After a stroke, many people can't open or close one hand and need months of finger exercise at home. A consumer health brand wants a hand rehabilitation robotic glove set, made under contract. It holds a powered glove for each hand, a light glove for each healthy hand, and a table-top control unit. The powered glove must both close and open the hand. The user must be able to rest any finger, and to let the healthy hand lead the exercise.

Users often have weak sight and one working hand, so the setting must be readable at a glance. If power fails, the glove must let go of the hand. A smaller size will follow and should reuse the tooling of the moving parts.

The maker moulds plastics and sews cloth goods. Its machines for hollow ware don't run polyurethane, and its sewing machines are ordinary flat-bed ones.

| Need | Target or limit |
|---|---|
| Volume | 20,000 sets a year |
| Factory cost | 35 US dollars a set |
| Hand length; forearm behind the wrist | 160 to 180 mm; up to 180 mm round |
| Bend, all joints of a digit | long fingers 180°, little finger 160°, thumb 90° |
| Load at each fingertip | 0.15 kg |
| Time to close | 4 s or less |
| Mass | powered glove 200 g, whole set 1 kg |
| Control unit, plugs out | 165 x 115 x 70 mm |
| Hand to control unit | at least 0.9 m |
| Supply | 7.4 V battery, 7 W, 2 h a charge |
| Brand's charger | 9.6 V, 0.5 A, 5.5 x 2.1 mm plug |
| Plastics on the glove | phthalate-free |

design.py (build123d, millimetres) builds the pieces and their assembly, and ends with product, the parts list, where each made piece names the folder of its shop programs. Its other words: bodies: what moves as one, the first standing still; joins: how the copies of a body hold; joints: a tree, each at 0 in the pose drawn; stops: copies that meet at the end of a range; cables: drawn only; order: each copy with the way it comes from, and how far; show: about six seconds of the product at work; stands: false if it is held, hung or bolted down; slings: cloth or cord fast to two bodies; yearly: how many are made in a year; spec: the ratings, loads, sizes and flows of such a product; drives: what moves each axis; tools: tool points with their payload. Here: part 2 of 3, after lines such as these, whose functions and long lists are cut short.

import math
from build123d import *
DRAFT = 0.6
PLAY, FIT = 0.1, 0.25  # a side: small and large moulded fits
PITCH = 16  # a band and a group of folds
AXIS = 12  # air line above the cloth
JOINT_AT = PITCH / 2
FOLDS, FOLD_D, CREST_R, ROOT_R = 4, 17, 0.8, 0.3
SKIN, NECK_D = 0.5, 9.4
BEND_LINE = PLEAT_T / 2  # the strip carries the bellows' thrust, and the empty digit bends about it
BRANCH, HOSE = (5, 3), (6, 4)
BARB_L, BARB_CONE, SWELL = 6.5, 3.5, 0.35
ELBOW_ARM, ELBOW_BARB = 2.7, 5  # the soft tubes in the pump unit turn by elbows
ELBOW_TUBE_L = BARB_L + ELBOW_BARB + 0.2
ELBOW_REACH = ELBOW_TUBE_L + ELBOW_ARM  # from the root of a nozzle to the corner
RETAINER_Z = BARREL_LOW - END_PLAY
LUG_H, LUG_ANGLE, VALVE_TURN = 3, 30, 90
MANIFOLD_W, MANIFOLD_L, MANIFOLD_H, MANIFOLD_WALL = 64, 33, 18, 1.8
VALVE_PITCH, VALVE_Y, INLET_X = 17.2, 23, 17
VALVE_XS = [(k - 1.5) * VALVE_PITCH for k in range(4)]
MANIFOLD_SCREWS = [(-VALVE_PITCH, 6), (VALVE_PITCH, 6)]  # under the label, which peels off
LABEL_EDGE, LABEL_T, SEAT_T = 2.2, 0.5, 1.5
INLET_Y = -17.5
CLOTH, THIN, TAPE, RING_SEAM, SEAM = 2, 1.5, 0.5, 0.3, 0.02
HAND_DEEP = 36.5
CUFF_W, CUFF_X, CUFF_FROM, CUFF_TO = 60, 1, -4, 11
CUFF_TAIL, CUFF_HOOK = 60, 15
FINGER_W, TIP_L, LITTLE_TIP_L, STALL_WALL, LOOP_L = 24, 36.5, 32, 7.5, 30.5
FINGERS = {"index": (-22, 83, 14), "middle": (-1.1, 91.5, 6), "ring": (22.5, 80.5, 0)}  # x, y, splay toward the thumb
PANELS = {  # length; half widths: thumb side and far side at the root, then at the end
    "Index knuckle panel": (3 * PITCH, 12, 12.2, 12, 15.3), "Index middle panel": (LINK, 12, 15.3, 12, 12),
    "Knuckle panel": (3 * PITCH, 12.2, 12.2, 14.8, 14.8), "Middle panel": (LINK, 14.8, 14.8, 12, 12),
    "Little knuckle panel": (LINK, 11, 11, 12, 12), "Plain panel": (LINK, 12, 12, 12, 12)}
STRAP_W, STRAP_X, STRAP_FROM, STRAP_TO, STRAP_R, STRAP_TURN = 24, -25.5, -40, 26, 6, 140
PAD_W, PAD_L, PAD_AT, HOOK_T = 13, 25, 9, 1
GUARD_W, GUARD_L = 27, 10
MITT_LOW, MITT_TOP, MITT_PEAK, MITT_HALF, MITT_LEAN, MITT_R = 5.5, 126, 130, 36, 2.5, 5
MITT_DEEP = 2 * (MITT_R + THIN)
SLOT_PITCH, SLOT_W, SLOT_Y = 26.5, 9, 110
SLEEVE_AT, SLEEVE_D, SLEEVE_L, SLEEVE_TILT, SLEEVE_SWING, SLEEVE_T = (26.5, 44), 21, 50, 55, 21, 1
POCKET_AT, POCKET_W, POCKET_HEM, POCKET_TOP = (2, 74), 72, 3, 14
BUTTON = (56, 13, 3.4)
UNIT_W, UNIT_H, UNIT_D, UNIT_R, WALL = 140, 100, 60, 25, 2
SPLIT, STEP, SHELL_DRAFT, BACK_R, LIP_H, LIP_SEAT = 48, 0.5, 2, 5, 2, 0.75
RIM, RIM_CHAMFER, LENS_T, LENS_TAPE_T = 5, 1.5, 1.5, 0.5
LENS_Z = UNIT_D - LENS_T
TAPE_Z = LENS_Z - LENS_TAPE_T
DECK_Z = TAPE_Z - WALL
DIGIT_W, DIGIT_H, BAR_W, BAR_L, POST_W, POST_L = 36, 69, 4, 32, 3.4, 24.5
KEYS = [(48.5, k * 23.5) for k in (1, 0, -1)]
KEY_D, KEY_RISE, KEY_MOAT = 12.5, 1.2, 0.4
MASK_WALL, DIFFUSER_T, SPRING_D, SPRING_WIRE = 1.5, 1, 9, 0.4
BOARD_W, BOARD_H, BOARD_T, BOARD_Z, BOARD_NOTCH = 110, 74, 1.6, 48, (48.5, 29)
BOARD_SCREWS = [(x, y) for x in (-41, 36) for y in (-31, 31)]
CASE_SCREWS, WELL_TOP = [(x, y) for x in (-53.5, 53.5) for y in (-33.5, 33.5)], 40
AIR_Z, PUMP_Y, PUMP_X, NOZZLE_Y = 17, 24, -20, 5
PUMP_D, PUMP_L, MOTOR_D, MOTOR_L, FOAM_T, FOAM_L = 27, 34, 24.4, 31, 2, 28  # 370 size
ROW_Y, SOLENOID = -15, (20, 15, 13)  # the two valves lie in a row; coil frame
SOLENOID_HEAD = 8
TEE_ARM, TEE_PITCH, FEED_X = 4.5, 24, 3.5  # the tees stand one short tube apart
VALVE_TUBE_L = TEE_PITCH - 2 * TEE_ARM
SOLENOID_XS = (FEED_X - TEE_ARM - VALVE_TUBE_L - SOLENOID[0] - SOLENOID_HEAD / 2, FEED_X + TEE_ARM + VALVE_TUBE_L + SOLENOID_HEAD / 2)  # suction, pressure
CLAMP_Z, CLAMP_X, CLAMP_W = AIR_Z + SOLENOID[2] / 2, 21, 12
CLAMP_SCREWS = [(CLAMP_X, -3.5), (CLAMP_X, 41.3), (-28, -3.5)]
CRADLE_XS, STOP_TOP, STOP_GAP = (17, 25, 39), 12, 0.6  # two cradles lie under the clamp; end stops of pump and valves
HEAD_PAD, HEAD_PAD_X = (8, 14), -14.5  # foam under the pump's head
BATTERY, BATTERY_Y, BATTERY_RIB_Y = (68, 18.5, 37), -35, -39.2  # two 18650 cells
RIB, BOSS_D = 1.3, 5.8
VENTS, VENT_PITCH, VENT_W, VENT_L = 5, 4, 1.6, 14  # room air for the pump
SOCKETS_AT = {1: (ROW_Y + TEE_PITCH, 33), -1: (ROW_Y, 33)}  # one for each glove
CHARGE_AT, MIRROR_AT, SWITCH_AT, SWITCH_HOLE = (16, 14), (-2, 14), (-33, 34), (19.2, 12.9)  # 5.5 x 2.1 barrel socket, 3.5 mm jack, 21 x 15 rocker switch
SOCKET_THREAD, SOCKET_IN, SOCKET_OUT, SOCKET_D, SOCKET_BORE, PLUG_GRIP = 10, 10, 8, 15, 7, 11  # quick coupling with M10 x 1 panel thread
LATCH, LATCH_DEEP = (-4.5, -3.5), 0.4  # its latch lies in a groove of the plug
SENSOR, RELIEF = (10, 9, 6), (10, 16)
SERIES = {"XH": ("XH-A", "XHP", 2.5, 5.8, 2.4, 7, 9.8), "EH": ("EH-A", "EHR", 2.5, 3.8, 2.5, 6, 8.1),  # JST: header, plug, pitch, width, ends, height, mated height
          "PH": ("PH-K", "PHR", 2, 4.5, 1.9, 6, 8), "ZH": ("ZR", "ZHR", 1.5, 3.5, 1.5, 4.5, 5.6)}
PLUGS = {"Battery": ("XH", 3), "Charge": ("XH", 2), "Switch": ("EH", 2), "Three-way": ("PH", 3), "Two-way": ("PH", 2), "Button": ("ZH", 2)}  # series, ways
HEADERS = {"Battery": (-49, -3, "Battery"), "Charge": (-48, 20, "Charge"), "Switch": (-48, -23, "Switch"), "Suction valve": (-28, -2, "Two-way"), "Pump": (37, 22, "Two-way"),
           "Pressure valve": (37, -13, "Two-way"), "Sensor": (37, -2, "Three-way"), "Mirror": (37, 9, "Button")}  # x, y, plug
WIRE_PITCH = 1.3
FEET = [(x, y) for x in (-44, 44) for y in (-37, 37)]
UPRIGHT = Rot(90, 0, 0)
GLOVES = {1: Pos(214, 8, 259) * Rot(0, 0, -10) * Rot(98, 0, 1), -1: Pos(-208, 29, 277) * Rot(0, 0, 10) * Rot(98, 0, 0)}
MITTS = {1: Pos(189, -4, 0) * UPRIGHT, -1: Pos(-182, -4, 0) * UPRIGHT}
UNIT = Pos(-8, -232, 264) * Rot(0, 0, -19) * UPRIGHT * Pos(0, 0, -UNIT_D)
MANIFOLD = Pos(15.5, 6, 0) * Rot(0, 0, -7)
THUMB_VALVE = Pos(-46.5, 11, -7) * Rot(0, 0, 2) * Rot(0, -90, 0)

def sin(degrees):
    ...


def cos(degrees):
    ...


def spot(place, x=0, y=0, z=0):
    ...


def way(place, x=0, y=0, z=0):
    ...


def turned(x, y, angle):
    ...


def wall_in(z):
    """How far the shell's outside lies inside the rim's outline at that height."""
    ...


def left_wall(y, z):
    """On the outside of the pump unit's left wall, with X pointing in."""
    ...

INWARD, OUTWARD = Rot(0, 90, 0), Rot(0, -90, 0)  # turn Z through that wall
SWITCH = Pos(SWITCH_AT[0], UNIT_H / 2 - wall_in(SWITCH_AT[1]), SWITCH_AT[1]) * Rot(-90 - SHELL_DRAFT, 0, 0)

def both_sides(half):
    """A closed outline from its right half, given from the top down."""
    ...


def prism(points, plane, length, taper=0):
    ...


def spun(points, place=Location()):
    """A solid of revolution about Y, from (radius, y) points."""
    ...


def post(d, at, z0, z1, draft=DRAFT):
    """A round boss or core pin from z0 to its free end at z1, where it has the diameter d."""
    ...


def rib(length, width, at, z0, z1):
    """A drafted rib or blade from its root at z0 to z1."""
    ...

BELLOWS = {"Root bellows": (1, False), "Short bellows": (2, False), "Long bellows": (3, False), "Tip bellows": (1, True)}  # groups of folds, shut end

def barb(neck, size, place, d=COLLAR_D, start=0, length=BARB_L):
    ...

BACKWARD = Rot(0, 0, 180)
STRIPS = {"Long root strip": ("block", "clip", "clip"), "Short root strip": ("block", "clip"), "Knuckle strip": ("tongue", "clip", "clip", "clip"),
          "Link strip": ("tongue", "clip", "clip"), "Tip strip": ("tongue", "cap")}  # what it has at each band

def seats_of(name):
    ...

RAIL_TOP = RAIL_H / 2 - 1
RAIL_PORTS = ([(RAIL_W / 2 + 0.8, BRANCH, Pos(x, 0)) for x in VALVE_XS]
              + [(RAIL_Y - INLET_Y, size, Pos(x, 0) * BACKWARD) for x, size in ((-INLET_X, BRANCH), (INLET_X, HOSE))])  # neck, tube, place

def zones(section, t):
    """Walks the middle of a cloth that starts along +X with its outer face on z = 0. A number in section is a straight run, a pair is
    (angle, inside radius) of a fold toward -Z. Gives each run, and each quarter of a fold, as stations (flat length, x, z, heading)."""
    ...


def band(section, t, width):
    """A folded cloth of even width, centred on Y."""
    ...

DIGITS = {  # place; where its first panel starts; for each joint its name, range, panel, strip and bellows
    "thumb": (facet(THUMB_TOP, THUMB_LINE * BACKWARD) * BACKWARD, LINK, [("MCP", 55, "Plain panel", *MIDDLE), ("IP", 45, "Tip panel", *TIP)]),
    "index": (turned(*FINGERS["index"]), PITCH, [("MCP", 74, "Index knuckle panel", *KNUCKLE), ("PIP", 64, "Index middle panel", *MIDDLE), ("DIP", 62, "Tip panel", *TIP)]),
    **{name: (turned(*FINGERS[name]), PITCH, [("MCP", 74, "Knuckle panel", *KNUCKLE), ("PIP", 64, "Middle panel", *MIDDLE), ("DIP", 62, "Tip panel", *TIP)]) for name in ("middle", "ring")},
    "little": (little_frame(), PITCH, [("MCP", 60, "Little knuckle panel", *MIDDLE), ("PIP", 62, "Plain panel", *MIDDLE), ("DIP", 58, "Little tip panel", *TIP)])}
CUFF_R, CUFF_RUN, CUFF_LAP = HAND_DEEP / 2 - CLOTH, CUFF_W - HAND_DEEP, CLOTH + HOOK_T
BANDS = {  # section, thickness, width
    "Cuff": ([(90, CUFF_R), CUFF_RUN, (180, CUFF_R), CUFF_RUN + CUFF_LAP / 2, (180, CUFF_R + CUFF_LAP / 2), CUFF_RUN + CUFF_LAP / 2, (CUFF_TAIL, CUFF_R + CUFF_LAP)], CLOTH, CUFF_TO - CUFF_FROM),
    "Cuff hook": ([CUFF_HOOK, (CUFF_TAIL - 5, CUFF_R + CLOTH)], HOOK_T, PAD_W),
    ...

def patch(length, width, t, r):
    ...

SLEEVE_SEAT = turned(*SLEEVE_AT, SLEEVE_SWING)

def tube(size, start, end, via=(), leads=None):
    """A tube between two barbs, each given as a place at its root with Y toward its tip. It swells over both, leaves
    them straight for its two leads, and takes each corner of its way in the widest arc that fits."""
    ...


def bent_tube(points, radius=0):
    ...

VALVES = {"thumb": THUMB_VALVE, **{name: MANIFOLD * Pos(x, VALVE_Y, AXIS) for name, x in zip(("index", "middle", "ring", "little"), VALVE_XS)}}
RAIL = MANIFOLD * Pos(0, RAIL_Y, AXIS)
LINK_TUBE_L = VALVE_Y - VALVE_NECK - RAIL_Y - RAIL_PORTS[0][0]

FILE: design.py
def make_link_tube():
    return bent_tube([(0, 0, 0), (0, LINK_TUBE_L, 0)])


def other_hand(place):
    """The place on the left glove of a piece that is the same on both sides of its own YZ plane."""
    flip = lambda v: Vector(-v.X, v.Y, v.Z)
    return Location(Plane(flip(spot(place)), x_dir=-flip(way(place, x=1)), z_dir=flip(way(place, z=1))))


def on_hand(side, place):
    return GLOVES[side] * (place if side > 0 else other_hand(place))


HOSE_LOOPS = {1: [(70, 120, 235), (-75, 130, 235), (-75, 145, 340), (50, 160, 340), (50, 100, 255)], -1: [(-70, 170, 215), (60, 185, 215), (60, 200, 330), (-65, 215, 330), (-50, 60, 250)]}


def hose(side):
    """About 1.1 m: down the forearm, round behind it, through a loop and forward to its own plug."""
    plug = UNIT * left_wall(*SOCKETS_AT[side]) * Pos(-SOCKET_OUT - PLUG_GRIP, 0) * Rot(0, 0, 90)
    via = [spot(GLOVES[side], side * x, y, z) for x, y, z in ((32, -32, AXIS), (38, -108, AXIS), (30, -108, -62), (-40, -60, -62))]
    return tube(HOSE, on_hand(side, MANIFOLD * Pos(INLET_X, INLET_Y, AXIS) * BACKWARD), plug, via + HOSE_LOOPS[side] + [spot(plug, 0, -30, -130), spot(plug, 0, 30, -45)], (4, 20))


def make_right_hose():
    return hose(1)


def make_left_hose():
    return hose(-1)


SIDE_PORT_Y = ROW_Y + SOLENOID[1] / 2
ROWS = {side: left_wall(*at) * Pos(SOCKET_IN, 0) for side, at in SOCKETS_AT.items()}  # from the barb of each air socket inward
FIRST_TEE = VALVE_TUBE_L + TEE_ARM


def elbow_at(corner, x, y):
    """An elbow whose two barbs point those ways."""
    return Location(Plane(corner, x_dir=x, z_dir=Vector(x).cross(Vector(y))))


# The pump's inlet reaches its valve by one elbow. Its outlet turns back by two, runs along the floor and rises to a third. The fifth stands over the feed tee
RETURN_Y, RETURN_X, OUTLET_Y = SIDE_PORT_Y + ELBOW_REACH, PUMP_X - ELBOW_REACH, PUMP_Y - NOZZLE_Y
RETURN_STEP, RETURN_DIP, TUBE_R = ELBOW_REACH + ELBOW_ARM, 35, 30
DOWN = Vector(0, -cos(RETURN_DIP), -sin(RETURN_DIP))
ELBOWS = {"inlet": elbow_at((SOLENOID_XS[0], PUMP_Y + NOZZLE_Y, AIR_Z), (1, 0, 0), (0, -1, 0)),
          "outlet": elbow_at((RETURN_X, OUTLET_Y, AIR_Z), (1, 0, 0), DOWN),
          "return": elbow_at(Vector(RETURN_X, OUTLET_Y, AIR_Z) + DOWN * RETURN_STEP, (1, 0, 0), -DOWN),
          "valve": elbow_at((SOLENOID_XS[1], RETURN_Y, AIR_Z), (-1, 0, 0), (0, -1, 0)),
          "feed": elbow_at((FEED_X, ROW_Y, AIR_Z + TEE_ARM + ELBOW_REACH), (-1, 0, 0), (0, 0, -1))}


def make_elbow_tube():
    return bent_tube([(0, 0, 0), (ELBOW_TUBE_L, 0, 0)])


def make_inlet_tube():
    return bent_tube([(0, 0, 0), (PUMP_X - SOLENOID_XS[0] - ELBOW_ARM, 0, 0)])


def make_suction_tube():
    return bent_tube([(0, 0, 0), (PUMP_Y + NOZZLE_Y - ELBOW_ARM - SIDE_PORT_Y, 0, 0)])


def make_pressure_tube():
    return bent_tube([spot(ELBOWS[name], x) for name, x in (("return", ELBOW_ARM), ("return", 14), ("valve", 14), ("valve", ELBOW_ARM))], TUBE_R)


def make_feed_tube():
    return bent_tube([spot(ROWS[-1], TEE_PITCH), spot(ROWS[-1], TEE_PITCH + 10), spot(ELBOWS["feed"], 12), spot(ELBOWS["feed"], ELBOW_ARM)], TUBE_R)


def make_valve_tube():
    return bent_tube([(0, 0, 0), (VALVE_TUBE_L, 0, 0)])


# ======== Pump unit

def unit_outline(inset):
    with BuildSketch() as sketch:
        RectangleRounded(UNIT_W - 2 * inset, UNIT_H - 2 * inset, UNIT_R - inset)
    return sketch.sketch


def unit_block(inset, z0, z1, draft=0):
    with BuildPart() as part:
        with BuildSketch(Plane.XY.offset(z0)):
            add(unit_outline(inset))
        extrude(amount=z1 - z0, taper=draft)
    return part.part


def tub(inset):
    with BuildPart() as part:
        add(unit_block(STEP + inset, SPLIT, inset, SHELL_DRAFT))
        fillet(part.edges().group_by(Axis.Z)[0], BACK_R - inset)
    return part.part


def along_x(d, x0, x1, y=0, z=0):
    return spun([(0, x0), (d / 2, x0), (d / 2, x1), (0, x1)], Pos(0, y, z) * Rot(0, 0, -90))


MOTOR_X = PUMP_X + PUMP_L
CRADLE_D = MOTOR_D + 2 * FOAM_T - 1.3  # the foam is squeezed by a third


def socket_holes():
    """In the left wall: the two air sockets, the charging socket and the jack."""
    holes = [(at, SOCKET_THREAD) for at in SOCKETS_AT.values()] + [(CHARGE_AT, 8), (MIRROR_AT, 6)]
    return [along_x(d + 0.3, wall_in(z) - UNIT_W / 2 - 1, wall_in(z) - UNIT_W / 2 + WALL + 0.6, y, z) for (y, z), d in holes]


def switch_hole():
    with BuildPart() as part:
        with Locations(spot(SWITCH, z=-WALL / 2)):
            Box(SWITCH_HOLE[0], WALL + 1.2, SWITCH_HOLE[1])
    return part.part


def make_body_shell():
    floor = WALL - 0.5
    with BuildPart() as part:
        add(tub(0))
        add(unit_block(STEP + LIP_SEAT + FIT, SPLIT, SPLIT + LIP_H, 1))
        add([tub(WALL), unit_block(STEP + WALL, SPLIT, SPLIT + LIP_H)], mode=Mode.SUBTRACT)
        for at in CASE_SCREWS:
            add(post(9.2, at, floor, WELL_TOP, 0.8))
            add([post(6.2, at, 0, WELL_TOP - WALL, 0.8), post(3.2, at, WELL_TOP - 2 * WALL, WELL_TOP)], mode=Mode.SUBTRACT)
        for at in CLAMP_SCREWS:
            add(post(BOSS_D, at, floor, CLAMP_Z))
            add(post(1.95, at, CLAMP_Z, WALL - 0.3), mode=Mode.SUBTRACT)
        # Cradles and end stops of the pump
        for x in CRADLE_XS:
            add(rib(RIB, CRADLE_D - 1, (x, PUMP_Y), floor, AIR_Z - 6))
        add(along_x(CRADLE_D, CRADLE_XS[0] - 1, CRADLE_XS[-1] + 1, PUMP_Y, AIR_Z), mode=Mode.SUBTRACT)
        for x in (PUMP_X - STOP_GAP - RIB / 2, MOTOR_X + MOTOR_L + STOP_GAP + RIB / 2):
            add(rib(RIB, 14, (x, PUMP_Y - 4), floor, STOP_TOP))
        # Pockets and end stops of the solenoid valves
        for x in SOLENOID_XS:
            for along in (6.5, 17):
                add(rib(RIB, SOLENOID[1] + 4.4, (x + along, ROW_Y), floor, AIR_Z))
                add(rib(2 * RIB, SOLENOID[1] + 0.4, (x + along, ROW_Y), AIR_Z + 1, AIR_Z - SOLENOID[2] / 2), mode=Mode.SUBTRACT)
            for along in (-SOLENOID_HEAD / 2 - FIT - RIB / 2, SOLENOID_HEAD / 2 + SOLENOID[0] + FIT + RIB / 2):
                add(rib(RIB, SOLENOID[1] - 3, (x + along, ROW_Y), floor, STOP_TOP + 2))
        # End and side stops of the battery
        for side in (-1, 1):
            add(rib(RIB, 12, (side * (BATTERY[0] / 2 + 0.8), BATTERY_Y), floor, 18))
            add(rib(10, RIB, (side * 12, BATTERY_Y + BATTERY[1] / 2 + 0.8), floor, 18))
        # Holes of the sockets and the switch, and vents
        add([*socket_holes(), switch_hole()], mode=Mode.SUBTRACT)
        with BuildSketch():
            with Locations((0, PUMP_Y)):
                with GridLocations(VENT_PITCH, 0, VENTS, 1):
                    SlotOverall(VENT_L, VENT_W, rotation=90)
        extrude(amount=WALL, mode=Mode.SUBTRACT)
    return part.part


MASK_W, MASK_H = DIGIT_W + 2 * MASK_WALL, DIGIT_H + 2 * MASK_WALL
BOARD_TOP = BOARD_Z + BOARD_T
BATTERY_TOP = WALL + 1 + BATTERY[2]


def make_front_rim():
    with BuildPart() as part:
        add(unit_block(0, SPLIT, UNIT_D, 1.5))
        chamfer(part.edges().group_by(Axis.Z)[-1], RIM_CHAMFER)
        add([unit_block(RIM - FIT, TAPE_Z, UNIT_D), unit_block(WALL + 0.2, SPLIT, DECK_Z, 1.5), unit_block(STEP + LIP_SEAT, SPLIT, SPLIT + LIP_H + 0.2, 1)], mode=Mode.SUBTRACT)
        with BuildSketch(Plane.XY.offset(DECK_Z)):
            RectangleRounded(MASK_W + 2 * FIT, MASK_H + 2 * FIT, 1)
            with Locations(*KEYS):
                Circle(SPRING_D / 2 + 0.4)
        extrude(amount=WALL, mode=Mode.SUBTRACT)
        for at in CASE_SCREWS:
            add(post(BOSS_D, at, DECK_Z, WELL_TOP))
            add(post(2.15, at, WELL_TOP, DECK_Z), mode=Mode.SUBTRACT)
        for at in BOARD_SCREWS:
            add(post(4.6, at, DECK_Z, BOARD_TOP))
            add(post(1.7, at, BOARD_TOP, DECK_Z), mode=Mode.SUBTRACT)
        add(rib(40, RIB + 0.1, (0, BATTERY_RIB_Y), DECK_Z, BATTERY_TOP + FOAM_T - 0.6))
    return part.part


SEGMENTS = {"a": (0, (DIGIT_H - BAR_W) / 2, 0), "d": (0, -(DIGIT_H - BAR_W) / 2, 180), "g": (0, 0, 0),
            **{name: (side * (DIGIT_W - POST_W) / 2, up * (DIGIT_H - BAR_W) / 4, -90 * side) for name, side, up in (("b", 1, 1), ("c", 1, -1), ("e", -1, -1), ("f", -1, 1))}}


def digit(grow=0):
    """The seven segments, mitred toward each other."""
    with BuildSketch() as sketch:
        for name, place in SEGMENTS.items():
            a, b = ((BAR_L, BAR_W) if name in "ad" else (POST_L, POST_W) if name != "g" else (BAR_L - 2, POST_W))
            a, b, blunt = a / 2 + grow, b / 2 + grow, 0.5
            half = [(a - 2 * b, b), (a, blunt), (a, -blunt), (a - 2 * b, -b)] if name == "g" else [(a, b), (a, b - 2 * blunt), (a - 1.6 * b, -b)]
            with Locations(turned(*place)):
                Polygon(*both_sides(half), align=None)
    return sketch.sketch


def make_lens():
    """An unbroken smoked window: only the segments that are lit show through it."""
    ball = (KEY_D ** 2 / 4 + KEY_RISE ** 2) / (2 * KEY_RISE)
    with BuildSketch(Plane.XZ) as key:
        with BuildLine():
            Polyline((0, KEY_RISE), (0, 0), (KEY_D / 2, 0))
            RadiusArc((0, KEY_RISE), (KEY_D / 2, 0), ball)
        make_face()
    with BuildPart() as dome:
        revolve(key.sketch, Axis.Z)
    with BuildPart() as part:
        extrude(unit_outline(RIM), LENS_T)
        with Locations(*[(x, y, LENS_T - KEY_MOAT) for x, y in KEYS]):  # each key is a dome in a shallow moat
            Cylinder(KEY_D / 2 + 1, LENS_T, align=(Align.CENTER, Align.CENTER, Align.MIN), mode=Mode.SUBTRACT)
            add(dome.part)
    return part.part


def make_lens_tape():
    """Black adhesive foam that bonds and seals the lens to the rim and masks all but the segments"""
    with BuildPart() as part:
        with BuildSketch():
            add(unit_outline(RIM))
            add(digit(2 * PLAY), mode=Mode.SUBTRACT)
        extrude(amount=LENS_TAPE_T)
    return part.part


def make_diffuser():
    with BuildPart() as part:
        add(patch(MASK_W, MASK_H, DIFFUSER_T, 1))
        extrude(digit(), DIFFUSER_T + LENS_TAPE_T, dir=(0, 0, 1))
    return part.part


MASK_D = TAPE_Z - DIFFUSER_T - BOARD_TOP - PLAY
MASK_EYE = (DIGIT_W - 2 * (POST_W + MASK_WALL), (DIGIT_H - POST_W) / 2 - BAR_W - 2 * MASK_WALL)


def make_light_mask():
    with BuildSketch(Plane.XY.offset(MASK_D)) as wells:
        add(digit())
        with Locations(*[(0, side * (POST_W / 2 + MASK_WALL + MASK_EYE[1] / 2)) for side in (-1, 1)]):
            Rectangle(*MASK_EYE)
    with BuildPart() as part:
        with BuildSketch(Plane.XY.offset(MASK_D)):
            Rectangle(MASK_W, MASK_H)
            chamfer(vertices(), 2)
        extrude(amount=-MASK_D, taper=DRAFT)
        for well in wells.sketch.faces():
            extrude(well, -MASK_D, taper=DRAFT, mode=Mode.SUBTRACT)
    return part.part


def board_outline():
    x, y, (notch_x, notch_y) = BOARD_W / 2, BOARD_H / 2, BOARD_NOTCH
    return both_sides([(notch_x - 3, y), (notch_x, notch_y + 1), (x, notch_y - 1), (x, 1 - notch_y), (notch_x, -notch_y - 1), (notch_x - 3, -y)])


def make_control_board():
    with BuildPart() as part:
        add(prism(board_outline(), Plane.XY, BOARD_T))
        with Locations(*BOARD_SCREWS):
            Hole(1.2)
    return part.part


def make_touch_spring():
    """Its tail stands in a plated hole of the board"""
    with BuildPart() as part:
        with BuildSketch():
            Circle(SPRING_D / 2)
            Circle(SPRING_D / 2 - SPRING_WIRE, mode=Mode.SUBTRACT)
        extrude(amount=TAPE_Z - BOARD_TOP)
    return part.part


def clamp_outline():
    x0, x1, half = SOLENOID_XS[0] + 4, SOLENOID_XS[1] + 22, CLAMP_W / 2
    (_, near), (_, far), (ear, _) = CLAMP_SCREWS
    low, high = ROW_Y - half, ROW_Y + half
    return [(x0, low), (x1, low), (x1, high), (CLAMP_X + half, high), (CLAMP_X + half, far + 3.6), (CLAMP_X - half, far + 3.6),
            (CLAMP_X - half, high), (ear + half, high), (ear + half, near + 4), (ear - half, near + 4), (ear - half, high), (x0, high)]


def clamp_arch(d):
    return along_x(d, CLAMP_X - CLAMP_W, CLAMP_X + CLAMP_W, PUMP_Y, AIR_Z - CLAMP_Z)


def make_pump_clamp():
    with BuildPart() as part:
        with Locations((0, 0, WALL / 2)):
            Box(UNIT_W, UNIT_H, WALL)
        add(clamp_arch(CRADLE_D + 2 * WALL))
        add(clamp_arch(CRADLE_D), mode=Mode.SUBTRACT)
        add(prism(clamp_outline(), Plane.XY, CLAMP_W, 3), mode=Mode.INTERSECT)
        add(post(BRANCH[0] + 1, (FEED_X, ROW_Y), 2 * WALL, 0), mode=Mode.SUBTRACT)  # for the elbow tube on the feed tee
        for at in CLAMP_SCREWS:
            add(post(3.2, at, 2 * WALL, 0), mode=Mode.SUBTRACT)
    return part.part


def make_pump_foam():
    return band(*BANDS["Pump foam"])


def make_head_pad():
    """It is squeezed by a quarter."""
    return patch(*HEAD_PAD, FOAM_T, 1)


def make_battery_tape():
    return patch(60, 10, 1, 1)


def make_battery_pad():
    return patch(44, 10, FOAM_T, 1)


# ======== Bought units

def nozzle(place, length=BARB_L):
    return spun([(0.9, 0), (1.7, 0), (1.7, length - 3), (1.85, length - 3), (1.55, length), (0.9, length)], place)


def make_pump_head():
    with BuildPart() as part:
        add(along_x(PUMP_D, 0, PUMP_L))
        chamfer(part.edges().filter_by(GeomType.CIRCLE), 1)
        for x in (5, 11, 19):  # joints of valve plate, diaphragm and crank case
            add(spun([(PUMP_D / 2 - 0.5, x), (PUMP_D, x), (PUMP_D, x + 0.6), (PUMP_D / 2 - 0.5, x + 0.6)], Rot(0, 0, -90)), mode=Mode.SUBTRACT)
        add([nozzle(Pos(0, y) * Rot(0, 0, 90)) for y in (-NOZZLE_Y, NOZZLE_Y)])
    return part.part


MOTOR_TAGS = [(MOTOR_L + 1.5, y, 6) for y in (-5, 1)]


def make_pump_motor():
    with BuildPart() as part:
        add([along_x(MOTOR_D, 0, MOTOR_L), along_x(6.4, 0, MOTOR_L + 1.5)])
        with Locations(*MOTOR_TAGS):
            Box(3, 2, 0.5)
    return part.part


COIL_TAGS = [(SOLENOID_HEAD / 2 + SOLENOID[0] - 2.5, SOLENOID[1] / 2 + 1, z) for z in (2, 4.5)]


def make_solenoid_valve():
    length, width, t = SOLENOID
    x = SOLENOID_HEAD / 2
    with BuildPart() as part:
        Box(SOLENOID_HEAD, width, t - 1)
        with Locations((x + length / 2, 0)):
            Box(length, width, t)
        add([nozzle(Pos(0, width / 2), 5), nozzle(Pos(-x, 0) * Rot(0, 0, 90)), nozzle(Pos(x + length, 0) * Rot(0, 0, -90))])
        with Locations(*COIL_TAGS):
            Box(1.5, 2, 0.5)
    return part.part


ALONG_X = Rot(0, 0, -90)


def make_air_socket():
    """It shuts by itself when its plug is out. A press on its latch frees the plug, and the glove vents."""
    r, rim, bore = SOCKET_THREAD / 2, SOCKET_D / 2, SOCKET_BORE / 2
    with BuildPart() as part:
        add(spun([(bore + 0.6, -SOCKET_OUT), (rim - 0.6, -SOCKET_OUT), (rim, 0.6 - SOCKET_OUT), (rim, 0), (r, 0), (r, SOCKET_IN), (0.9, SOCKET_IN), (1.2, 3), (bore, 3),
                  (bore, LATCH[1]), (bore - LATCH_DEEP, LATCH[1]), (bore, LATCH[0]), (bore, 1.5 - SOCKET_OUT)], ALONG_X))
        add(nozzle(Pos(SOCKET_IN, 0) * ALONG_X))
        with Locations((-SOCKET_OUT / 2, 0, rim + 0.5)):
            Box(SOCKET_OUT - 2, 8, 4)
    return part.part


def make_hose_plug():
    r, grip, end, near, far = SOCKET_BORE / 2, 5, -SOCKET_OUT - PLUG_GRIP, LATCH[0] - PLAY, LATCH[1] + PLAY
    rings = [p for y in (end + 1.5, end + 4.5, end + 7.5) for p in ((grip - 1, y - 0.9), (grip, y - 0.6), (grip, y + 0.6), (grip - 1, y + 0.9))]
    with BuildPart() as part:
        add(spun([(0, end), (grip - 1, end), *rings, (grip - 1, -SOCKET_OUT - 1.5), (grip, -SOCKET_OUT - 1.2), (grip, -SOCKET_OUT), (r, -SOCKET_OUT),
                  (r, near), (r - LATCH_DEEP - PLAY, near), (r - LATCH_DEEP - PLAY, far), (r, far), (r, 2.3), (r - 0.5, 2.8), (0, 2.8)], ALONG_X))
        add(barb(-end, HOSE, ALONG_X * BACKWARD, start=-end - 1))
        add(along_x(HOSE[1] - 1.2, end - BARB_L, 3), mode=Mode.SUBTRACT)
    return part.part


def make_relief_valve():
    d, length = RELIEF
    with BuildPart() as part:
        add([along_x(d, 0, length - 4), along_x(d - 2, 0, length), nozzle(Rot(0, 0, 90))])
    return part.part


def make_pressure_sensor():
    with BuildPart() as part:
        Box(*SENSOR, align=(Align.CENTER, Align.MIN, Align.CENTER))
        add(nozzle(BACKWARD))
    return part.part


def make_power_switch():
    with BuildPart() as part:
        for (length, width), z0, z1 in (((7.8, 4.8), -17, -11), ((19, 12.7), -11, 0), ((21, 15), 0, 2)):
            with Locations((0, 0, z0)):
                Box(length, width, z1 - z0, align=(Align.CENTER, Align.CENTER, Align.MIN))
        with BuildSketch(Plane.XZ):
            Polygon((-8.3, 2), (8.3, 2), (8.3, 5.1), (-8.3, 3.1), align=None)
        extrude(amount=5, both=True)
    return part.part


def make_battery():
    with BuildPart() as part:
        Box(*BATTERY, align=(Align.CENTER, Align.CENTER, Align.MIN))
        fillet(part.edges().filter_by(Axis.X), 4)
    return part.part


def plug_sizes(kind):
    """Pitch, width, length, height, and height with the plug."""
    series, ways = PLUGS[kind]
    pitch, width, ends, high, mated = SERIES[series][2:]
    return pitch, width, ways * pitch + ends, high, mated


def plug_outline(kind, grow=0):
    _, width, length, _, _ = plug_sizes(kind)
    with BuildSketch() as sketch:
        Rectangle(width - 1.2 + 2 * grow, length - 1.1 + 2 * grow)
        with Locations((width / 2 - 0.55, 0)):
            Rectangle(1.2, 1 + 2 * grow)  # the key
    return sketch.sketch


def header(kind):
    _, width, length, high, _ = plug_sizes(kind)
    with BuildPart() as part:
        add(patch(width, length, high, 0.3))
        with BuildSketch(Plane.XY.offset(1.5)):
            add(plug_outline(kind, -0.02))
        extrude(amount=high, mode=Mode.SUBTRACT)
    return part.part


def lead_plug(kind):
    with BuildPart() as part:
        with BuildSketch(Plane.XY.offset(1.5)):
            add(plug_outline(kind))
        extrude(amount=plug_sizes(kind)[-1] - 1.5)
    return part.part


def make_battery_header():
    return header("Battery")


def make_battery_plug():
    return lead_plug("Battery")


def make_charge_header():
    return header("Charge")


def make_charge_plug():
    return lead_plug("Charge")


def make_switch_header():
    return header("Switch")


def make_switch_plug():
    return lead_plug("Switch")


def make_three_way_header():
    return header("Three-way")


def make_three_way_plug():
    return lead_plug("Three-way")


def make_two_way_header():
    return header("Two-way")


def make_two_way_plug():
    return lead_plug("Two-way")


def make_button_header():
    return header("Button")


def make_button_plug():
    return lead_plug("Button")


def make_charge_socket():
    with BuildPart() as part:
        add(spun([(0, -13), (3.25, -13), (3.25, -8), (4, -8), (4, 0), (5, 0), (5, 2), (2.85, 2), (2.85, -7.5), (1, -7.5), (1, 0.5), (0, 0.5)], UPRIGHT))
    return part.part


def make_mirror_socket():
    with BuildPart() as part:
        add(spun([(0, 13), (4, 13), (4, 0), (3, 0), (3, -6), (1.73, -6), (1.73, 9), (0, 9)], UPRIGHT))
    return part.part


def make_mirror_plug():
    with BuildPart() as part:
        add(spun([(0, 14), (1, 14), (1.75, 12.5), (1.75, 0), (3.5, 0), (3.5, -13), (2, -20), (0, -20)], UPRIGHT))
    return part.part


def nut(d, flats, t):
    with BuildPart() as part:
        with BuildSketch():
            RegularPolygon(flats / 2, 6, major_radius=False)
            Circle(d / 2, mode=Mode.SUBTRACT)
        extrude(amount=t)
    return part.part


def make_charge_nut():
    return nut(8, 13, 4)


def make_socket_nut():
    return nut(SOCKET_THREAD, 16, 5)


def make_mirror_nut():
    return nut(6, 10, 3)


def screw(d, length, head, high):
    with BuildPart() as part:
        add(spun([(0, -length), (0.1 * d, -length), (d / 2, 0.8 * d - length), (d / 2, 0), (head / 2, 0), (head / 2, 0.58 * high), (head / 3, high), (0, high)], UPRIGHT))
        with BuildSketch(Plane.XY.offset(high)):
            Rectangle(head / 2, d / 5)
            Rectangle(d / 5, head / 2)
        extrude(amount=-high / 2, mode=Mode.SUBTRACT)
    return part.part


def make_small_screw():
    return screw(2.2, 6.5, 4.2, 1.8)


def make_case_screw():
    return screw(2.9, 9.5, 5.5, 2.4)


def make_foot():
    return post(6.7, (0, 0), 0, -2, 18)


# ======== The set: where each copy lies, what holds it, and the order in which it goes in

PLACES, BODIES, JOINS, JOINTS, STOPS, DRIVES, SLINGS, TOOLS, FLOWS, ORDER = {}, {"frame": []}, [], [], [], [], [], [], [], []
HANDS = {1: "right", -1: "left"}
FLIP = Rot(0, 180, 0)
BAR, RELIEF_BAR, PEAK_BAR = 1.2, 1.35, 1.5  # the highest level; the relief valve wide open; the pump's dead head
THRUST = math.pi * ((NECK_D + FOLD_D) / 4 - SKIN) ** 2 * 0.1  # N for each bar
LEVER = (AXIS - BEND_LINE) / 1000  # m, from the air line to the hinge
STROKE_S = 3  # a glove takes 0.19 L of room air, and the pump gives 4.2 L/min on average


def copy(piece, place, body=None, **holds):
    """Lays down a copy; each keyword is a kind of join, with the copies that it is joined to."""
    PLACES.setdefault(piece, []).append(place)
    name = f"{piece}-{len(PLACES[piece])}"
    if body:
        BODIES.setdefault(body, []).append(name)
    for how, others in holds.items():
        JOINS.extend([name, other, how] for other in ([others] if isinstance(others, str) else others))
    return name


def xyz(vector):
    return [round(v, 4) for v in vector]


def put(names, place=None, travel=30, **toward):
    step = {"put": [names] if isinstance(names, str) else list(names)}
    return step | {"from": xyz(way(place, **toward)), "travel": travel} if place else step


def threaded(name):
    """A soft tube is bent and pushed onto the barbs at both of its ends"""
    return {"put": [name], "in_place": "threaded"}

def fit_digit(side, name, wrap, backing):
    """Cloth, strips and actuator of one digit. Gives its root fitting, a point in the air at its tip, and the steps that follow the sewing."""
    place, y, links = DIGITS[name]
    at, title = on_hand(side, place), f"{HANDS[side]} {name}"
    on_line = lambda y: at * Pos(0, y, AXIS)
    under = [wrap] if name == "little" else [wrap, backing]
    strip_name, bellows_name = ("Long root strip", "Short bellows") if y > PITCH else ("Short root strip", "Root bellows")
    fitting, strips = copy("Root fitting", on_line(0)), [copy(strip_name, at, sew=under)]
    airs, block = [copy(bellows_name, on_line(0), glue=fitting)], copy("Root block", on_line(0), snap=strips[0])
    clips = [copy("Clip", on_line(station), snap=strips[0]) for station, _ in seats_of(strip_name)[1:]]
    on, cloth, lining, necks = "frame", under[-1], [], airs * (len(clips) - 1)
    for joint, turn, panel_name, strip_name, bellows_name in links:
        body, seam, hinge = f"{title} {joint}", at * Pos(0, y), y + JOINT_AT
        back = copy(panel_name, seam * (Pos(0, 0, -CLOTH) if side > 0 else FLIP), body, sew=[cloth, strips[-1]])
        strips.append(copy(strip_name, seam, body, sew=[back, strips[-1]]))
        airs.append(copy(bellows_name, on_line(y), body, glue=airs[-1]))
        JOINTS.append({"name": body, "type": "hinge", "on": on, "moves": body, "at": xyz(spot(at, 0, hinge, BEND_LINE)), "axis": xyz(way(at, x=-1)), "range": [0, turn], "flexes": airs[-1]})
        DRIVES.append({"joint": body, "by": [clips[-1], airs[-1]], "rated": round(THRUST * BAR * LEVER, 2), "peak": round(THRUST * RELIEF_BAR * LEVER, 2), "speed": round(turn / STROKE_S)})
        SLINGS.extend([part, on, body] for part in (strips[-1], back))
        clips += [copy("Tip cap" if seat == "cap" else "Clip", on_line(y + station), body, snap=strips[-1]) for station, seat in seats_of(strip_name)]
        necks += airs[-1:] * BELLOWS[bellows_name][0]
        ORDER.append(put(back, at, z=1))
        if panel_name not in PANELS:
            stall_name, tip = ("Little stall", LITTLE_TIP_L) if name == "little" else ("Finger stall", TIP_L)
            lining.append(copy(stall_name, seam * Pos(0, tip - FINGER_W / 2, -CLOTH) * FLIP, body, sew=back))
            lining.append(copy("Finger loop", at * Pos(FINGER_W / 2, hinge - PITCH, -CLOTH) * Rot(0, 90, 0), on, sew=[cloth, back]))
        on, cloth, y = body, back, y + BELLOWS[bellows_name][0] * PITCH
    JOINS.extend([clip, air, "snap"] for clip, air in zip(clips, necks + airs[-1:]))
    TOOLS.append({"on": clips[-1], "at": xyz(spot(at, 0, y + PITCH / 2, -CLOTH)), "payload_kg": 0.15})
    ORDER.extend([*[put(part, at, z=1) for part in reversed(strips)], put(lining, at, 20, z=-1)])
    # The bonded bellows are leak-tested before their clips go on
    fitted = [{"group": title, "steps": [put(fitting), *[put(air, at, y=1) for air in airs], put(clips, at, z=1)]}, put("@" + title, at, z=1), put(block, at, z=1)]
    return fitting, spot(at, 0, y - PITCH / 2, AXIS), fitted


def fit_stopcock(side, name):
    at, title = on_hand(side, VALVES[name]), f"{HANDS[side]} {name} valve"
    barrel, plug = copy("Valve body", at), copy("Valve plug", at, title)
    retainer = copy("Valve retainer", at * Pos(0, 0, RETAINER_Z) * FLIP, title, weld=plug)
    JOINTS.append({"name": title, "type": "hinge", "on": "frame", "moves": title, "at": xyz(spot(at)), "axis": xyz(way(at, z=1)), "range": [0, VALVE_TURN], "holds_by": [plug, barrel]})
    STOPS.extend({"joint": title, "at": angle, "between": [plug, barrel]} for angle in (0, VALVE_TURN))
    ORDER.append({"group": title, "steps": [put(barrel), put(plug, at, 20, z=1), put(retainer, at, 10, z=-1)]})
    return barrel, title


def fit_glove(side):
    """One powered glove. Gives its distributor."""
    glove, hand = GLOVES[side], HANDS[side].capitalize()
    wrap = copy(f"{hand} wrap", glove)
    backing = copy(f"{hand} backing", glove, sew=wrap)
    round_arm = lambda x, z, turn: on_hand(side, Pos(CUFF_X + x, (CUFF_FROM + CUFF_TO) / 2, z) * Rot(0, turn, 0) * Rot(0, 0, -90)) * Rot(0, 0, 90)
    cuff = copy("Cuff", round_arm(CUFF_W / 2, -HAND_DEEP / 2, 90), sew=wrap)
    closure = copy("Hook patch", on_hand(side, Pos(-2, CUFF_TO + 8, -HAND_DEEP - HOOK_T)), sew=wrap)
    cuff_tab = copy("Cuff hook", round_arm(CUFF_HOOK - CUFF_RUN / 2, -HAND_DEEP - HOOK_T, 180), sew=cuff)
    run = DIGITS["index"][0] * Pos(STRAP_X, STRAP_FROM, HOOK_T + CLOTH)
    lay = lambda x, y, z: on_hand(side, run * Pos(x, y, z)) * Rot(0, 0, 90)
    strap = copy("Palm strap", lay(0, 0, 0), sew=wrap)
    hooks = copy("Hook patch", lay(0, PAD_AT, -CLOTH - HOOK_T), sew=strap)
    pad = copy("Strap pad", lay(0, PAD_AT, 0), sew=strap)
    guard = copy("Web guard", lay((STRAP_W - GUARD_W) / 2, STRAP_TO - STRAP_FROM - GUARD_L, THIN), sew=strap)
    ORDER.extend([put(wrap, glove, z=1), put(backing, glove, y=1), put(cuff, glove, y=-1), put(closure, glove, y=-1), put(cuff_tab, glove, y=-1), put(hooks, glove, z=1),
                  put(strap, lay(0, 0, 0), 90, x=1), put(pad, glove, z=1), put(guard, lay(0, 0, 0), x=1)])
    digits = {name: fit_digit(side, name, wrap, backing) for name in DIGITS}
    cocks = {name: fit_stopcock(side, name) for name in VALVES}

    box, rail_at = on_hand(side, MANIFOLD), on_hand(side, RAIL) * (Location() if side > 0 else FLIP)
    base, rail = copy("Manifold base", box, sew=[wrap, cuff]), copy("Distributor", rail_at)
    steps = [put(rail), put(copy("Distributor lid", rail_at * Pos(0, 0, RAIL_TOP), weld=rail), rail_at, z=1)]
    for name, x in zip(list(VALVES)[1:], VALVE_XS):
        link = copy("Link tube", on_hand(side, RAIL * Pos(x, RAIL_PORTS[0][0])), press=[rail, cocks[name][0]])
        steps.append(put(link, box, y=1))
    screws = [copy("Small screw", box * Pos(x, y, AXIS + SEAT_T)) for x, y in MANIFOLD_SCREWS]
    cover = copy("Manifold cover", box)
    ORDER.extend([put(base, box, z=1), *[step for *_, fitted in digits.values() for step in fitted], {"group": f"{hand} air rail", "steps": steps}, put(f"@{hand} air rail", box, z=1),
                  put(cover, box, 25, z=1), put(screws, box, z=1), put(copy("Label", box * Pos(0, 0, MANIFOLD_H - LABEL_T), glue=cover), box, z=1),
                  *[put("@" + cocks[name][1], box, 8, y=1) for name in list(VALVES)[1:]]])
    loop = copy(f"{hand} thumb loop", glove, press=[rail, cocks["thumb"][0]])
    ORDER.extend([put(loop, box, y=-1), put("@" + cocks["thumb"][1], on_hand(side, THUMB_VALVE), 8, y=1)])
    for name, (fitting, tip, _) in digits.items():
        flat = name in FINGERS  # these lie in one plane, and are turned over for the left hand
        place = glove * Pos(0, 0, 2 * AXIS) * FLIP if flat and side < 0 else glove
        ORDER.append(threaded(copy(f"{name.capitalize()} tube" if flat else f"{hand} {name} tube", place, press=[fitting, cocks[name][0]])))
        FLOWS.append({"of": "air", "bar": BAR, "in": xyz(spot(on_hand(side, MANIFOLD), side * INLET_X, INLET_Y, AXIS)), "out": xyz(tip),
                      "open": {cocks[name][1]: 0}, "shut": {cocks[name][1]: VALVE_TURN}, "bore": 1.2})
    arm = copy(f"{hand} forearm", glove)
    ORDER.append(put(arm, glove, 100, y=-1))
    return rail


def fit_mirror_glove(side):
    mitt = MITTS[side]
    on = lambda place: mitt * (place if side > 0 else other_hand(place))
    palm = copy(f"{HANDS[side].capitalize()} mirror palm", mitt)
    sleeve = copy("Mirror thumb", on(SLEEVE_SEAT) * Rot(90 - SLEEVE_TILT, 0, 0) * FLIP * Pos(0, 0, SLEEVE_D / 2), sew=palm)
    pocket = copy("Mirror pocket", on(Pos(*POCKET_AT, SLEEVE_T)) * Rot(0, 0, 90), sew=palm)
    back = copy("Mirror back", mitt * Pos(0, 0, -MITT_DEEP) * FLIP, sew=palm)
    gussets = [copy("Mirror gusset", mitt * Location(Plane((k * SLOT_PITCH + SLOT_W / 2, MITT_PEAK, -MITT_DEEP / 2), x_dir=(0, -1, 0), z_dir=(1, 0, 0))), sew=[palm, back]) for k in (-1, 0, 1)]
    binding = copy("Mirror binding", mitt * Pos(0, MITT_LOW / 2, -MITT_DEEP - 0.5) * FLIP, sew=[palm, back])
    ORDER.extend([put(palm, mitt, z=1), put(pocket, mitt, z=1), put(sleeve, mitt, z=1), put(back, mitt, z=-1), put(gussets, mitt, y=1), put(binding, mitt, y=-1)])
    return pocket


def from_elbow(name, turn=90):
    """The place of a straight tube on an elbow's barb along Y, or with no turn on that along X."""
    return UNIT * ELBOWS[name] * Rot(0, 0, turn) * Pos(ELBOW_ARM, 0)


def fit_pump_lines(head, solenoids):
    """From the pump's two nozzles to the side ports of the valves. Gives the steps."""
    inlet, outlet, back, valve = (copy("Elbow", UNIT * ELBOWS[name]) for name in ("inlet", "outlet", "return", "valve"))
    stubs = [copy("Inlet tube", from_elbow("inlet", 0), press=[head, inlet]), copy("Elbow tube", from_elbow("outlet", 0), press=[head, outlet])]
    drop, run = copy("Elbow tube", from_elbow("outlet"), press=[outlet, back]), copy("Pressure tube", UNIT, press=[back, valve])
    ends = [copy("Suction tube", from_elbow("inlet"), press=[inlet, solenoids[0]]), copy("Elbow tube", from_elbow("valve"), press=[valve, solenoids[1]])]
    return [put(stubs, UNIT, 10, x=-1), put([inlet, outlet], UNIT, 10, x=-1), *[put(part, from_elbow("outlet"), 10, x=1) for part in (drop, back)],
            put(run, UNIT, 6, x=1), put(valve, UNIT, 6, x=1), put(ends, UNIT, 10, y=-1)]


def fit_air_lines(sockets, feed):
    """Above the clamp: from the feed tee to both sockets, the sensor and the relief valve."""
    row = lambda side, x, y=0: UNIT * ROWS[side] * Pos(x, y)
    near, far, third = copy("Tee", row(-1, FIRST_TEE)), copy("Tee", row(1, FIRST_TEE) * BACKWARD), copy("Tee", row(1, FIRST_TEE + TEE_PITCH))
    sensor = copy("Pressure sensor", row(1, FIRST_TEE + TEE_PITCH, FIRST_TEE))
    relief = copy("Relief valve", row(1, 2 * TEE_PITCH + VALVE_TUBE_L))
    link = lambda place, *ends: copy("Valve tube", place, press=ends)
    steps = [put(far), put(link(row(-1, FIRST_TEE, TEE_ARM) * Rot(0, 0, 90), near, far), UNIT, y=-1), put(near, UNIT, y=-1),
             put(link(row(1, TEE_PITCH), far, third), ALONG_ROW, x=1), put(third, ALONG_ROW, x=1),
             put(link(row(1, FIRST_TEE + TEE_PITCH, TEE_ARM) * Rot(0, 0, 90), third, sensor), UNIT, y=1), put(sensor, UNIT, y=1),
             put(link(row(1, 2 * TEE_PITCH), third, relief), ALONG_ROW, x=1), put(relief, ALONG_ROW, x=1),
             put([link(row(side, 0), sockets[side], tee) for side, tee in ((-1, near), (1, far))], ALONG_ROW, x=-1)]
    elbow = copy("Elbow", UNIT * ELBOWS["feed"])
    riser, line = copy("Elbow tube", from_elbow("feed"), press=[elbow, feed]), copy("Feed tube", UNIT, press=[near, elbow])
    # The feed tube is pushed onto its tee aslant, and then bent down until the riser is home
    swung = {"turn": {"at": xyz(spot(row(-1, TEE_PITCH + BARB_L / 2))), "axis": xyz(way(UNIT, y=-1)), "angle": 12}, "path": [xyz(way(UNIT, 9, 0, 2)), xyz(way(UNIT, z=30))]}
    ORDER.extend([{"group": "air lines", "steps": steps}, put("@air lines", ALONG_ROW, 8, x=1),
                  {"group": "feed line", "steps": [put(elbow), put(riser, UNIT, z=-1), put(line, UNIT, x=-1)]}, put("@feed line") | swung])


ALONG_ROW = UNIT * ROWS[1]


def fit_pump_unit():
    """Gives the plugs of the two hoses, and the mirror socket."""
    at = lambda *point: UNIT * Pos(*point)
    wall = lambda where, x=0: UNIT * left_wall(*where) * Pos(x, 0)
    shell = copy("Body shell", UNIT)
    charge, charge_nut = copy("Charge socket", wall(CHARGE_AT) * OUTWARD), copy("Charge nut", wall(CHARGE_AT, WALL) * INWARD)
    jack, jack_nut = copy("Mirror socket", wall(MIRROR_AT, WALL) * INWARD), copy("Mirror nut", wall(MIRROR_AT) * OUTWARD)
    ORDER.extend([put(shell), put(charge, ALONG_ROW, x=-1), put(charge_nut, ALONG_ROW, 12, x=1), put(jack, ALONG_ROW, 8, x=1), put(jack_nut, ALONG_ROW, x=-1)])
    sockets, hose_plugs = {}, {}
    for side, where in SOCKETS_AT.items():
        sockets[side] = copy("Air socket", wall(where))
        hose_plugs[side] = copy("Hose plug", wall(where), snap=sockets[side])
        ORDER.extend([put(sockets[side], ALONG_ROW, x=-1), put(copy("Socket nut", wall(where, WALL) * INWARD), ALONG_ROW, 16, x=1), put(hose_plugs[side], ALONG_ROW, x=-1)])

    feed = copy("Tee", at(FEED_X, ROW_Y, AIR_Z) * UPRIGHT)
    solenoids = [copy("Solenoid valve", at(x, ROW_Y, AIR_Z)) for x in SOLENOID_XS]
    links = [copy("Valve tube", at(FEED_X + x, ROW_Y, AIR_Z), press=[feed, valve]) for x, valve in zip((-FIRST_TEE, TEE_ARM), solenoids)]
    head, motor = copy("Pump head", at(PUMP_X, PUMP_Y, AIR_Z)), copy("Pump motor", at(MOTOR_X, PUMP_Y, AIR_Z))
    foam = copy("Pump foam", at(MOTOR_X + 1 + FOAM_L / 2, PUMP_Y, AIR_Z) * Rot(0, 0, 90) * Rot(0, 90, 0) * Pos(0, 0, MOTOR_D / 2 + FOAM_T), glue=motor)
    ORDER.extend([put(copy("Head pad", at(HEAD_PAD_X, PUMP_Y, WALL), glue=shell), UNIT, 60, z=1),
                  {"group": "pump", "steps": [put([head, motor]), put(foam, UNIT, 40, x=1), *fit_pump_lines(head, solenoids)]},
                  {"group": "air train", "steps": [put(feed), *[put(part, UNIT, x=side) for parts in (links, solenoids) for side, part in zip((-1, 1), parts)], put("@pump", UNIT, y=1)]},
                  put("@air train", UNIT, 60, z=1), put(copy("Pump clamp", at(0, 0, CLAMP_Z)), UNIT, 40, z=1),
                  put([copy("Case screw", at(x, y, CLAMP_Z + WALL)) for x, y in CLAMP_SCREWS], UNIT, 40, z=1)])
    fit_air_lines(sockets, feed)
    ORDER.append(put(copy("Power switch", UNIT * SWITCH, snap=shell), UNIT * SWITCH, z=1))
    tape = copy("Battery tape", at(0, BATTERY_Y, WALL), glue=shell)
    battery = copy("Battery", at(0, BATTERY_Y, WALL + 1), glue=tape)
    ORDER.extend(put(name, UNIT, 60, z=1) for name in (tape, battery, copy("Battery pad", at(0, BATTERY_Y - 0.5, BATTERY_TOP), glue=battery)))

    rim, board = copy("Front rim", UNIT), copy("Control board", at(0, 0, BOARD_Z))
    steps, plugs = [put(board), put([copy("Touch spring", at(x, y, BOARD_TOP), solder=board) for x, y in KEYS], UNIT, z=1)], []
    for x, y, kind in HEADERS.values():
        place = at(x, y, BOARD_Z) * Rot(180, 0, 0)
        pins = copy(f"{kind} header", place, solder=board)
        steps.append(put(pins, UNIT, z=-1))
        plugs.append(copy(f"{kind} plug", place, press=pins))  # held by its friction lock
    lens_tape = copy("Lens tape", at(0, 0, TAPE_Z), glue=rim)
    # The leads are plugged in while the front stands open like a lid on the shell's top edge; their slack is then folded in under the board
    ORDER.extend([{"group": "board", "steps": steps},
                  {"group": "front", "steps": [put(rim), put(lens_tape, UNIT, z=1), put(copy("Lens", at(0, 0, LENS_Z), glue=lens_tape), UNIT, z=1),
                                               put(copy("Diffuser", at(0, 0, TAPE_Z - DIFFUSER_T), glue=lens_tape), UNIT, z=-1),
                                               put(copy("Light mask", at(0, 0, BOARD_TOP)), UNIT, z=-1), put("@board", UNIT, z=-1),
                                               put([copy("Small screw", at(x, y, BOARD_Z) * FLIP) for x, y in BOARD_SCREWS], UNIT, z=-1), put(plugs, UNIT, z=-1)]},
                  put("@front", UNIT, z=1), put([copy("Case screw", at(x, y, WELL_TOP - WALL) * FLIP) for x, y in CASE_SCREWS], UNIT, 60, z=-1),
                  put([copy("Foot", at(x, y), glue=shell) for x, y in FEET], UNIT, z=-1)])
    return hose_plugs, jack


POCKET_MIDDLE = POCKET_AT[1] + zones(*BANDS["Mirror pocket"][:2])[-1][-1][1] / 2
BUTTON_AT = MITTS[-1] * Pos(2, POCKET_MIDDLE)


MIRROR_PLUG = UNIT * left_wall(*MIRROR_AT) * Pos(WALL - 6, 0) * INWARD


def fit_set():
    """Each glove has its own hose, plug and socket; the one that is not worn is unplugged"""
    plugs, jack = fit_pump_unit()
    rails = {side: fit_glove(side) for side in HANDS}
    pockets = {side: fit_mirror_glove(side) for side in HANDS}
    for side, hand in HANDS.items():
        ORDER.append(threaded(copy(f"{hand.capitalize()} hose", Location(), press=[plugs[side], rails[side]])))
        FLOWS.append({"of": "air", "bar": BAR, "in": xyz(spot(UNIT * left_wall(*SOCKETS_AT[side]))), "out": xyz(spot(on_hand(side, MANIFOLD), side * INLET_X, INLET_Y, AXIS)), "bore": 2})
    # The stretch of the pocket holds the button, which is moved to the healthy hand's glove
    ORDER.extend([put(copy("Palm button", BUTTON_AT, glue=pockets[-1]), BUTTON_AT, 80, x=1),
                  put(copy("Mirror plug", MIRROR_PLUG, press=jack), MIRROR_PLUG, z=-1)])  # held by the jack's contact spring


fit_set()


def lead(header, colours, starts, heading, loop):
    """The wires from a part's terminals, side by side through a service loop, and up into their plug under the board. Each is 130 mm long or more."""
    x, y, kind = HEADERS[header]
    pitch, *_, mated = plug_sizes(kind)
    side = math.copysign(1, loop[-1][0] - x)
    path = [Vector(p) for p in (starts[0], *loop, (x + 4 * side, y, BOARD_Z - mated - 4.5))]
    headings = [((b - a).normalized() + (c - b).normalized()).normalized() for a, b, c in zip(path, path[1:], path[2:])] + [Vector(-side, 0, 0)]
    beside = [d.cross(Vector(0, 0, side)).normalized() * WIRE_PITCH for d in headings]
    wires = []
    for k, (colour, start) in enumerate(zip(colours, sorted(map(Vector, starts), key=beside[0].dot))):
        shift = k - (len(colours) - 1) / 2
        points = [(start, heading), *[(p + step * shift, d) for p, step, d in zip(path[1:], beside, headings)],
                  ((x, y + shift * pitch, BOARD_Z - mated), (0, 0, 1))]
        wires.append({"d": 1, "finish": f"{colour} plastic", "through": [["frame", xyz(spot(UNIT, *p)), xyz(way(UNIT, *d))] for p, d in points]})
    return wires


PAIR, THREE = ("red", "black"), ("red", "white", "black")
coil = lambda x: [(x + tx, ROW_Y + ty + 1, AIR_Z + tz) for tx, ty, tz in COIL_TAGS]
tags = lambda at, x: [spot(left_wall(*at), x, y) for y in (-1.5, 1.5)]
CABLES = [*lead("Battery", THREE, [(-BATTERY[0] / 2, BATTERY_Y + y, 32) for y in (1, 2.5, 4)], (-1, 0, 0),
                [(-41, -30, 36), (-38, -22, 42.3), (-6, -23, 42.3), (4, -16, 42.3), (-6, -9, 42.3), (-48, -14, 42.3), (-58.5, -12, 41.8), (-61, -5, 38.5)]),
          *lead("Charge", PAIR, tags(CHARGE_AT, 13), (1, 0, 0),
                [(-48, 18, 19), (-44, 21, 27), (-33, 24, 35), (-22, 25, 42.3), (4, 27, 42.3), (12, 21, 42.3), (4, 15, 42.3), (-28, 17, 42.3), (-38, 19, 38.5)]),
          *lead("Switch", PAIR, [spot(SWITCH, x, 0, -17) for x in (-2.5, 2.5)], (0, -1, 0),
                [(-32, 26, 40), (-26, 19, 45), (8, 11, 45), (15, -6, 45), (6, -18, 45), (-26, -16, 45), (-35, -17, 39), (-38, -22, 36.5)]),
          *lead("Mirror", ("white", "black"), tags(MIRROR_AT, WALL + 13), (1, 0, 0),
                [(-47, -1, 18), (-43, 2, 25), (-22, 3, 27), (8, 2, 31), (28, 1, 30), (52, -3, 30), (59, 4, 32), (50, 9, 34)]),
          *lead("Sensor", THREE, [spot(ROWS[1], FIRST_TEE + TEE_PITCH + SENSOR[0] / 2, FIRST_TEE + SENSOR[1] / 2 + y) for y in (-1.5, 0, 1.5)], (1, 0, 0),
                [(6, 35, 38), (24, 33, 40), (29, 18, 43), (28, -14, 43), (36, -23, 43), (52, -19, 41), (55, -8, 38), (48, -2, 36)]),
          *lead("Pump", PAIR, [(MOTOR_X + x + 1.5, PUMP_Y + y, AIR_Z + z) for x, y, z in MOTOR_TAGS], (1, 0, 0),
                [(56, 20, 24), (62, 8, 27), (62, -14, 29), (53, -23, 31), (44, -16, 33), (46, 0, 39), (49, 8, 42), (55, 16, 40), (49, 22, 37)]),
          *lead("Suction valve", PAIR, coil(SOLENOID_XS[0]), (0, 1, 0),
                [(-15, -1, 25), (-6, -5, 29), (10, -8, 30), (22, -18, 31), (33, -17, 32), (31, -8, 33), (18, -4, 35), (-16, -2, 35.5)]),
          *lead("Pressure valve", PAIR, coil(SOLENOID_XS[1]), (0, 1, 0),
                [(48, 1, 23), (41, 7, 27), (29, 7, 32), (14, -1, 39), (-5, 3, 39.5), (-13, -3, 39), (-5, -9, 39), (14, -10, 38), (26, -13, 35.5)]),
          {"d": 2.2, "finish": "black rubber", "through": [["frame", xyz(spot(MIRROR_PLUG, z=-20)), xyz(way(MIRROR_PLUG, z=-1))], ["frame", [-75, -70, 190], [0, 0.6, -1]],
                                                           ["frame", xyz(spot(BUTTON_AT, BUTTON[0] / 2 + 8, 0, BUTTON[2] / 2)), xyz(way(BUTTON_AT, x=-1))]]}]


def curl(*digits, share=1):
    """Joint values of those digits of both hands, as a share of a closed grip."""
    grip = {"thumb": (22, 30), "index": (52, 62, 42), "middle": (48, 58, 42), "ring": (44, 52, 40), "little": (58, 62, 44)}
    return {f"{hand} {name} {link[0]}": share * angle for hand in HANDS.values() for name in digits for link, angle in zip(DIGITS[name][-1], grip[name])}


def levers(angle):
    return {f"{hand} {name} valve": angle for hand in HANDS.values() for name in ("middle", "ring", "little")}


BLACK, BLUE, WHITE, STRIP_BLUE = "#1b1b1d plastic", "#1843c4 fabric", "#eef0f4 plastic", "#1668d2 plastic"
BLACK_CLOTH, GREY_CLOTH = "#121214 fabric", "#2a2a2c fabric"
MADE = {
    ("PVC", BLACK): list(BELLOWS),
    ("LDPE", BLACK): ["Valve body"],
    ("PP", BLACK): ["Clip", "Tip cap", "Manifold base", "Distributor", "Distributor lid", "Tee", "Elbow"],
    ("PP", "#35363a plastic"): ["Root block"],
    ("TPU", STRIP_BLUE): list(STRIPS),
    ("acetal (POM)", WHITE): ["Valve plug"],
    ("acetal (POM)", BLACK): ["Valve retainer"],
    ("ABS", BLACK): ["Root fitting", "Manifold cover", "Light mask", "Pump clamp"],
    ("PC", "#3a3b40 plastic"): ["Label"],
    ("ABS", WHITE): ["Body shell", "Front rim"],
    ("PC", "#0d0e13 tinted clear plastic"): ["Lens"],
    ("PC", "#c9c6f5 plastic"): ["Diffuser"],
    ("FR4", "green"): ["Control board"],
    ("spring steel", "nickel"): ["Touch spring"],
    ("foam", "#303030 foam"): ["Pump foam", "Head pad", "Battery tape", "Battery pad"],
    ("foam", "#0d0e13 foam"): ["Lens tape"],
    ("fabric", BLACK_CLOTH): ["Right wrap", "Left wrap", "Cuff", "Cuff hook", "Hook patch"],
    ("fabric", BLUE): ["Right backing", "Left backing", *PANELS, "Tip panel", "Little tip panel", "Finger loop", "Finger stall", "Little stall", "Palm strap", "Strap pad", "Web guard"],
    ("fabric", GREY_CLOTH): ["Right mirror palm", "Left mirror palm", "Mirror back", "Mirror thumb", "Mirror pocket", "Mirror gusset", "Mirror binding"]}
GRADES = {**dict.fromkeys(BELLOWS, "soft (plasticised) PVC, phthalate-free blow-moulding compound, 85 Shore A, 20 MPa, 300 % at break"),
          **dict.fromkeys(STRIPS, "TPU, 85 Shore A, 20 MPa"),
          **dict.fromkeys([*PANELS, "Tip panel", "Little tip panel", "Finger loop", "Finger stall", "Little stall"], "four-way stretch neoprene laminate, 0.1 MPa at 35 % stretch")}
PIECES = {name: {"folder": name.lower().replace(" ", "_"), "material": material, "finish": finish} | ({"flexible": True} if name in BELLOWS else {})
          | ({"grade": GRADES[name]} if name in GRADES else {})
          for (material, finish), names in MADE.items() for name in names}
for name in PLACES:
    if name.endswith(("tube", "thumb loop", "hose")):
        size, inside = HOSE if name.endswith("hose") else BRANCH, name in ("Inlet tube", "Suction tube", "Pressure tube", "Feed tube", "Valve tube", "Elbow tube")
        PIECES[name] = {"bought": f"{'silicone' if inside else 'polyurethane'} tube {size[0]} x {size[1]}, cut to length as {name.lower()}", "tube": size[0],
                        "material": "silicone" if inside else "TPU", "finish": "#dfe3e0 rubber" if inside else "#1b1b1d rubber"}
PUMP = "diaphragm air pump with 370 motor 7.4 V 3.7 W, 5 L/min, 150 kPa, -55 kPa"
COUPLING = "air quick coupling with thumb latch: self-closing panel socket M10x1 with 3 mm barb, and open plug with 4 mm barb"
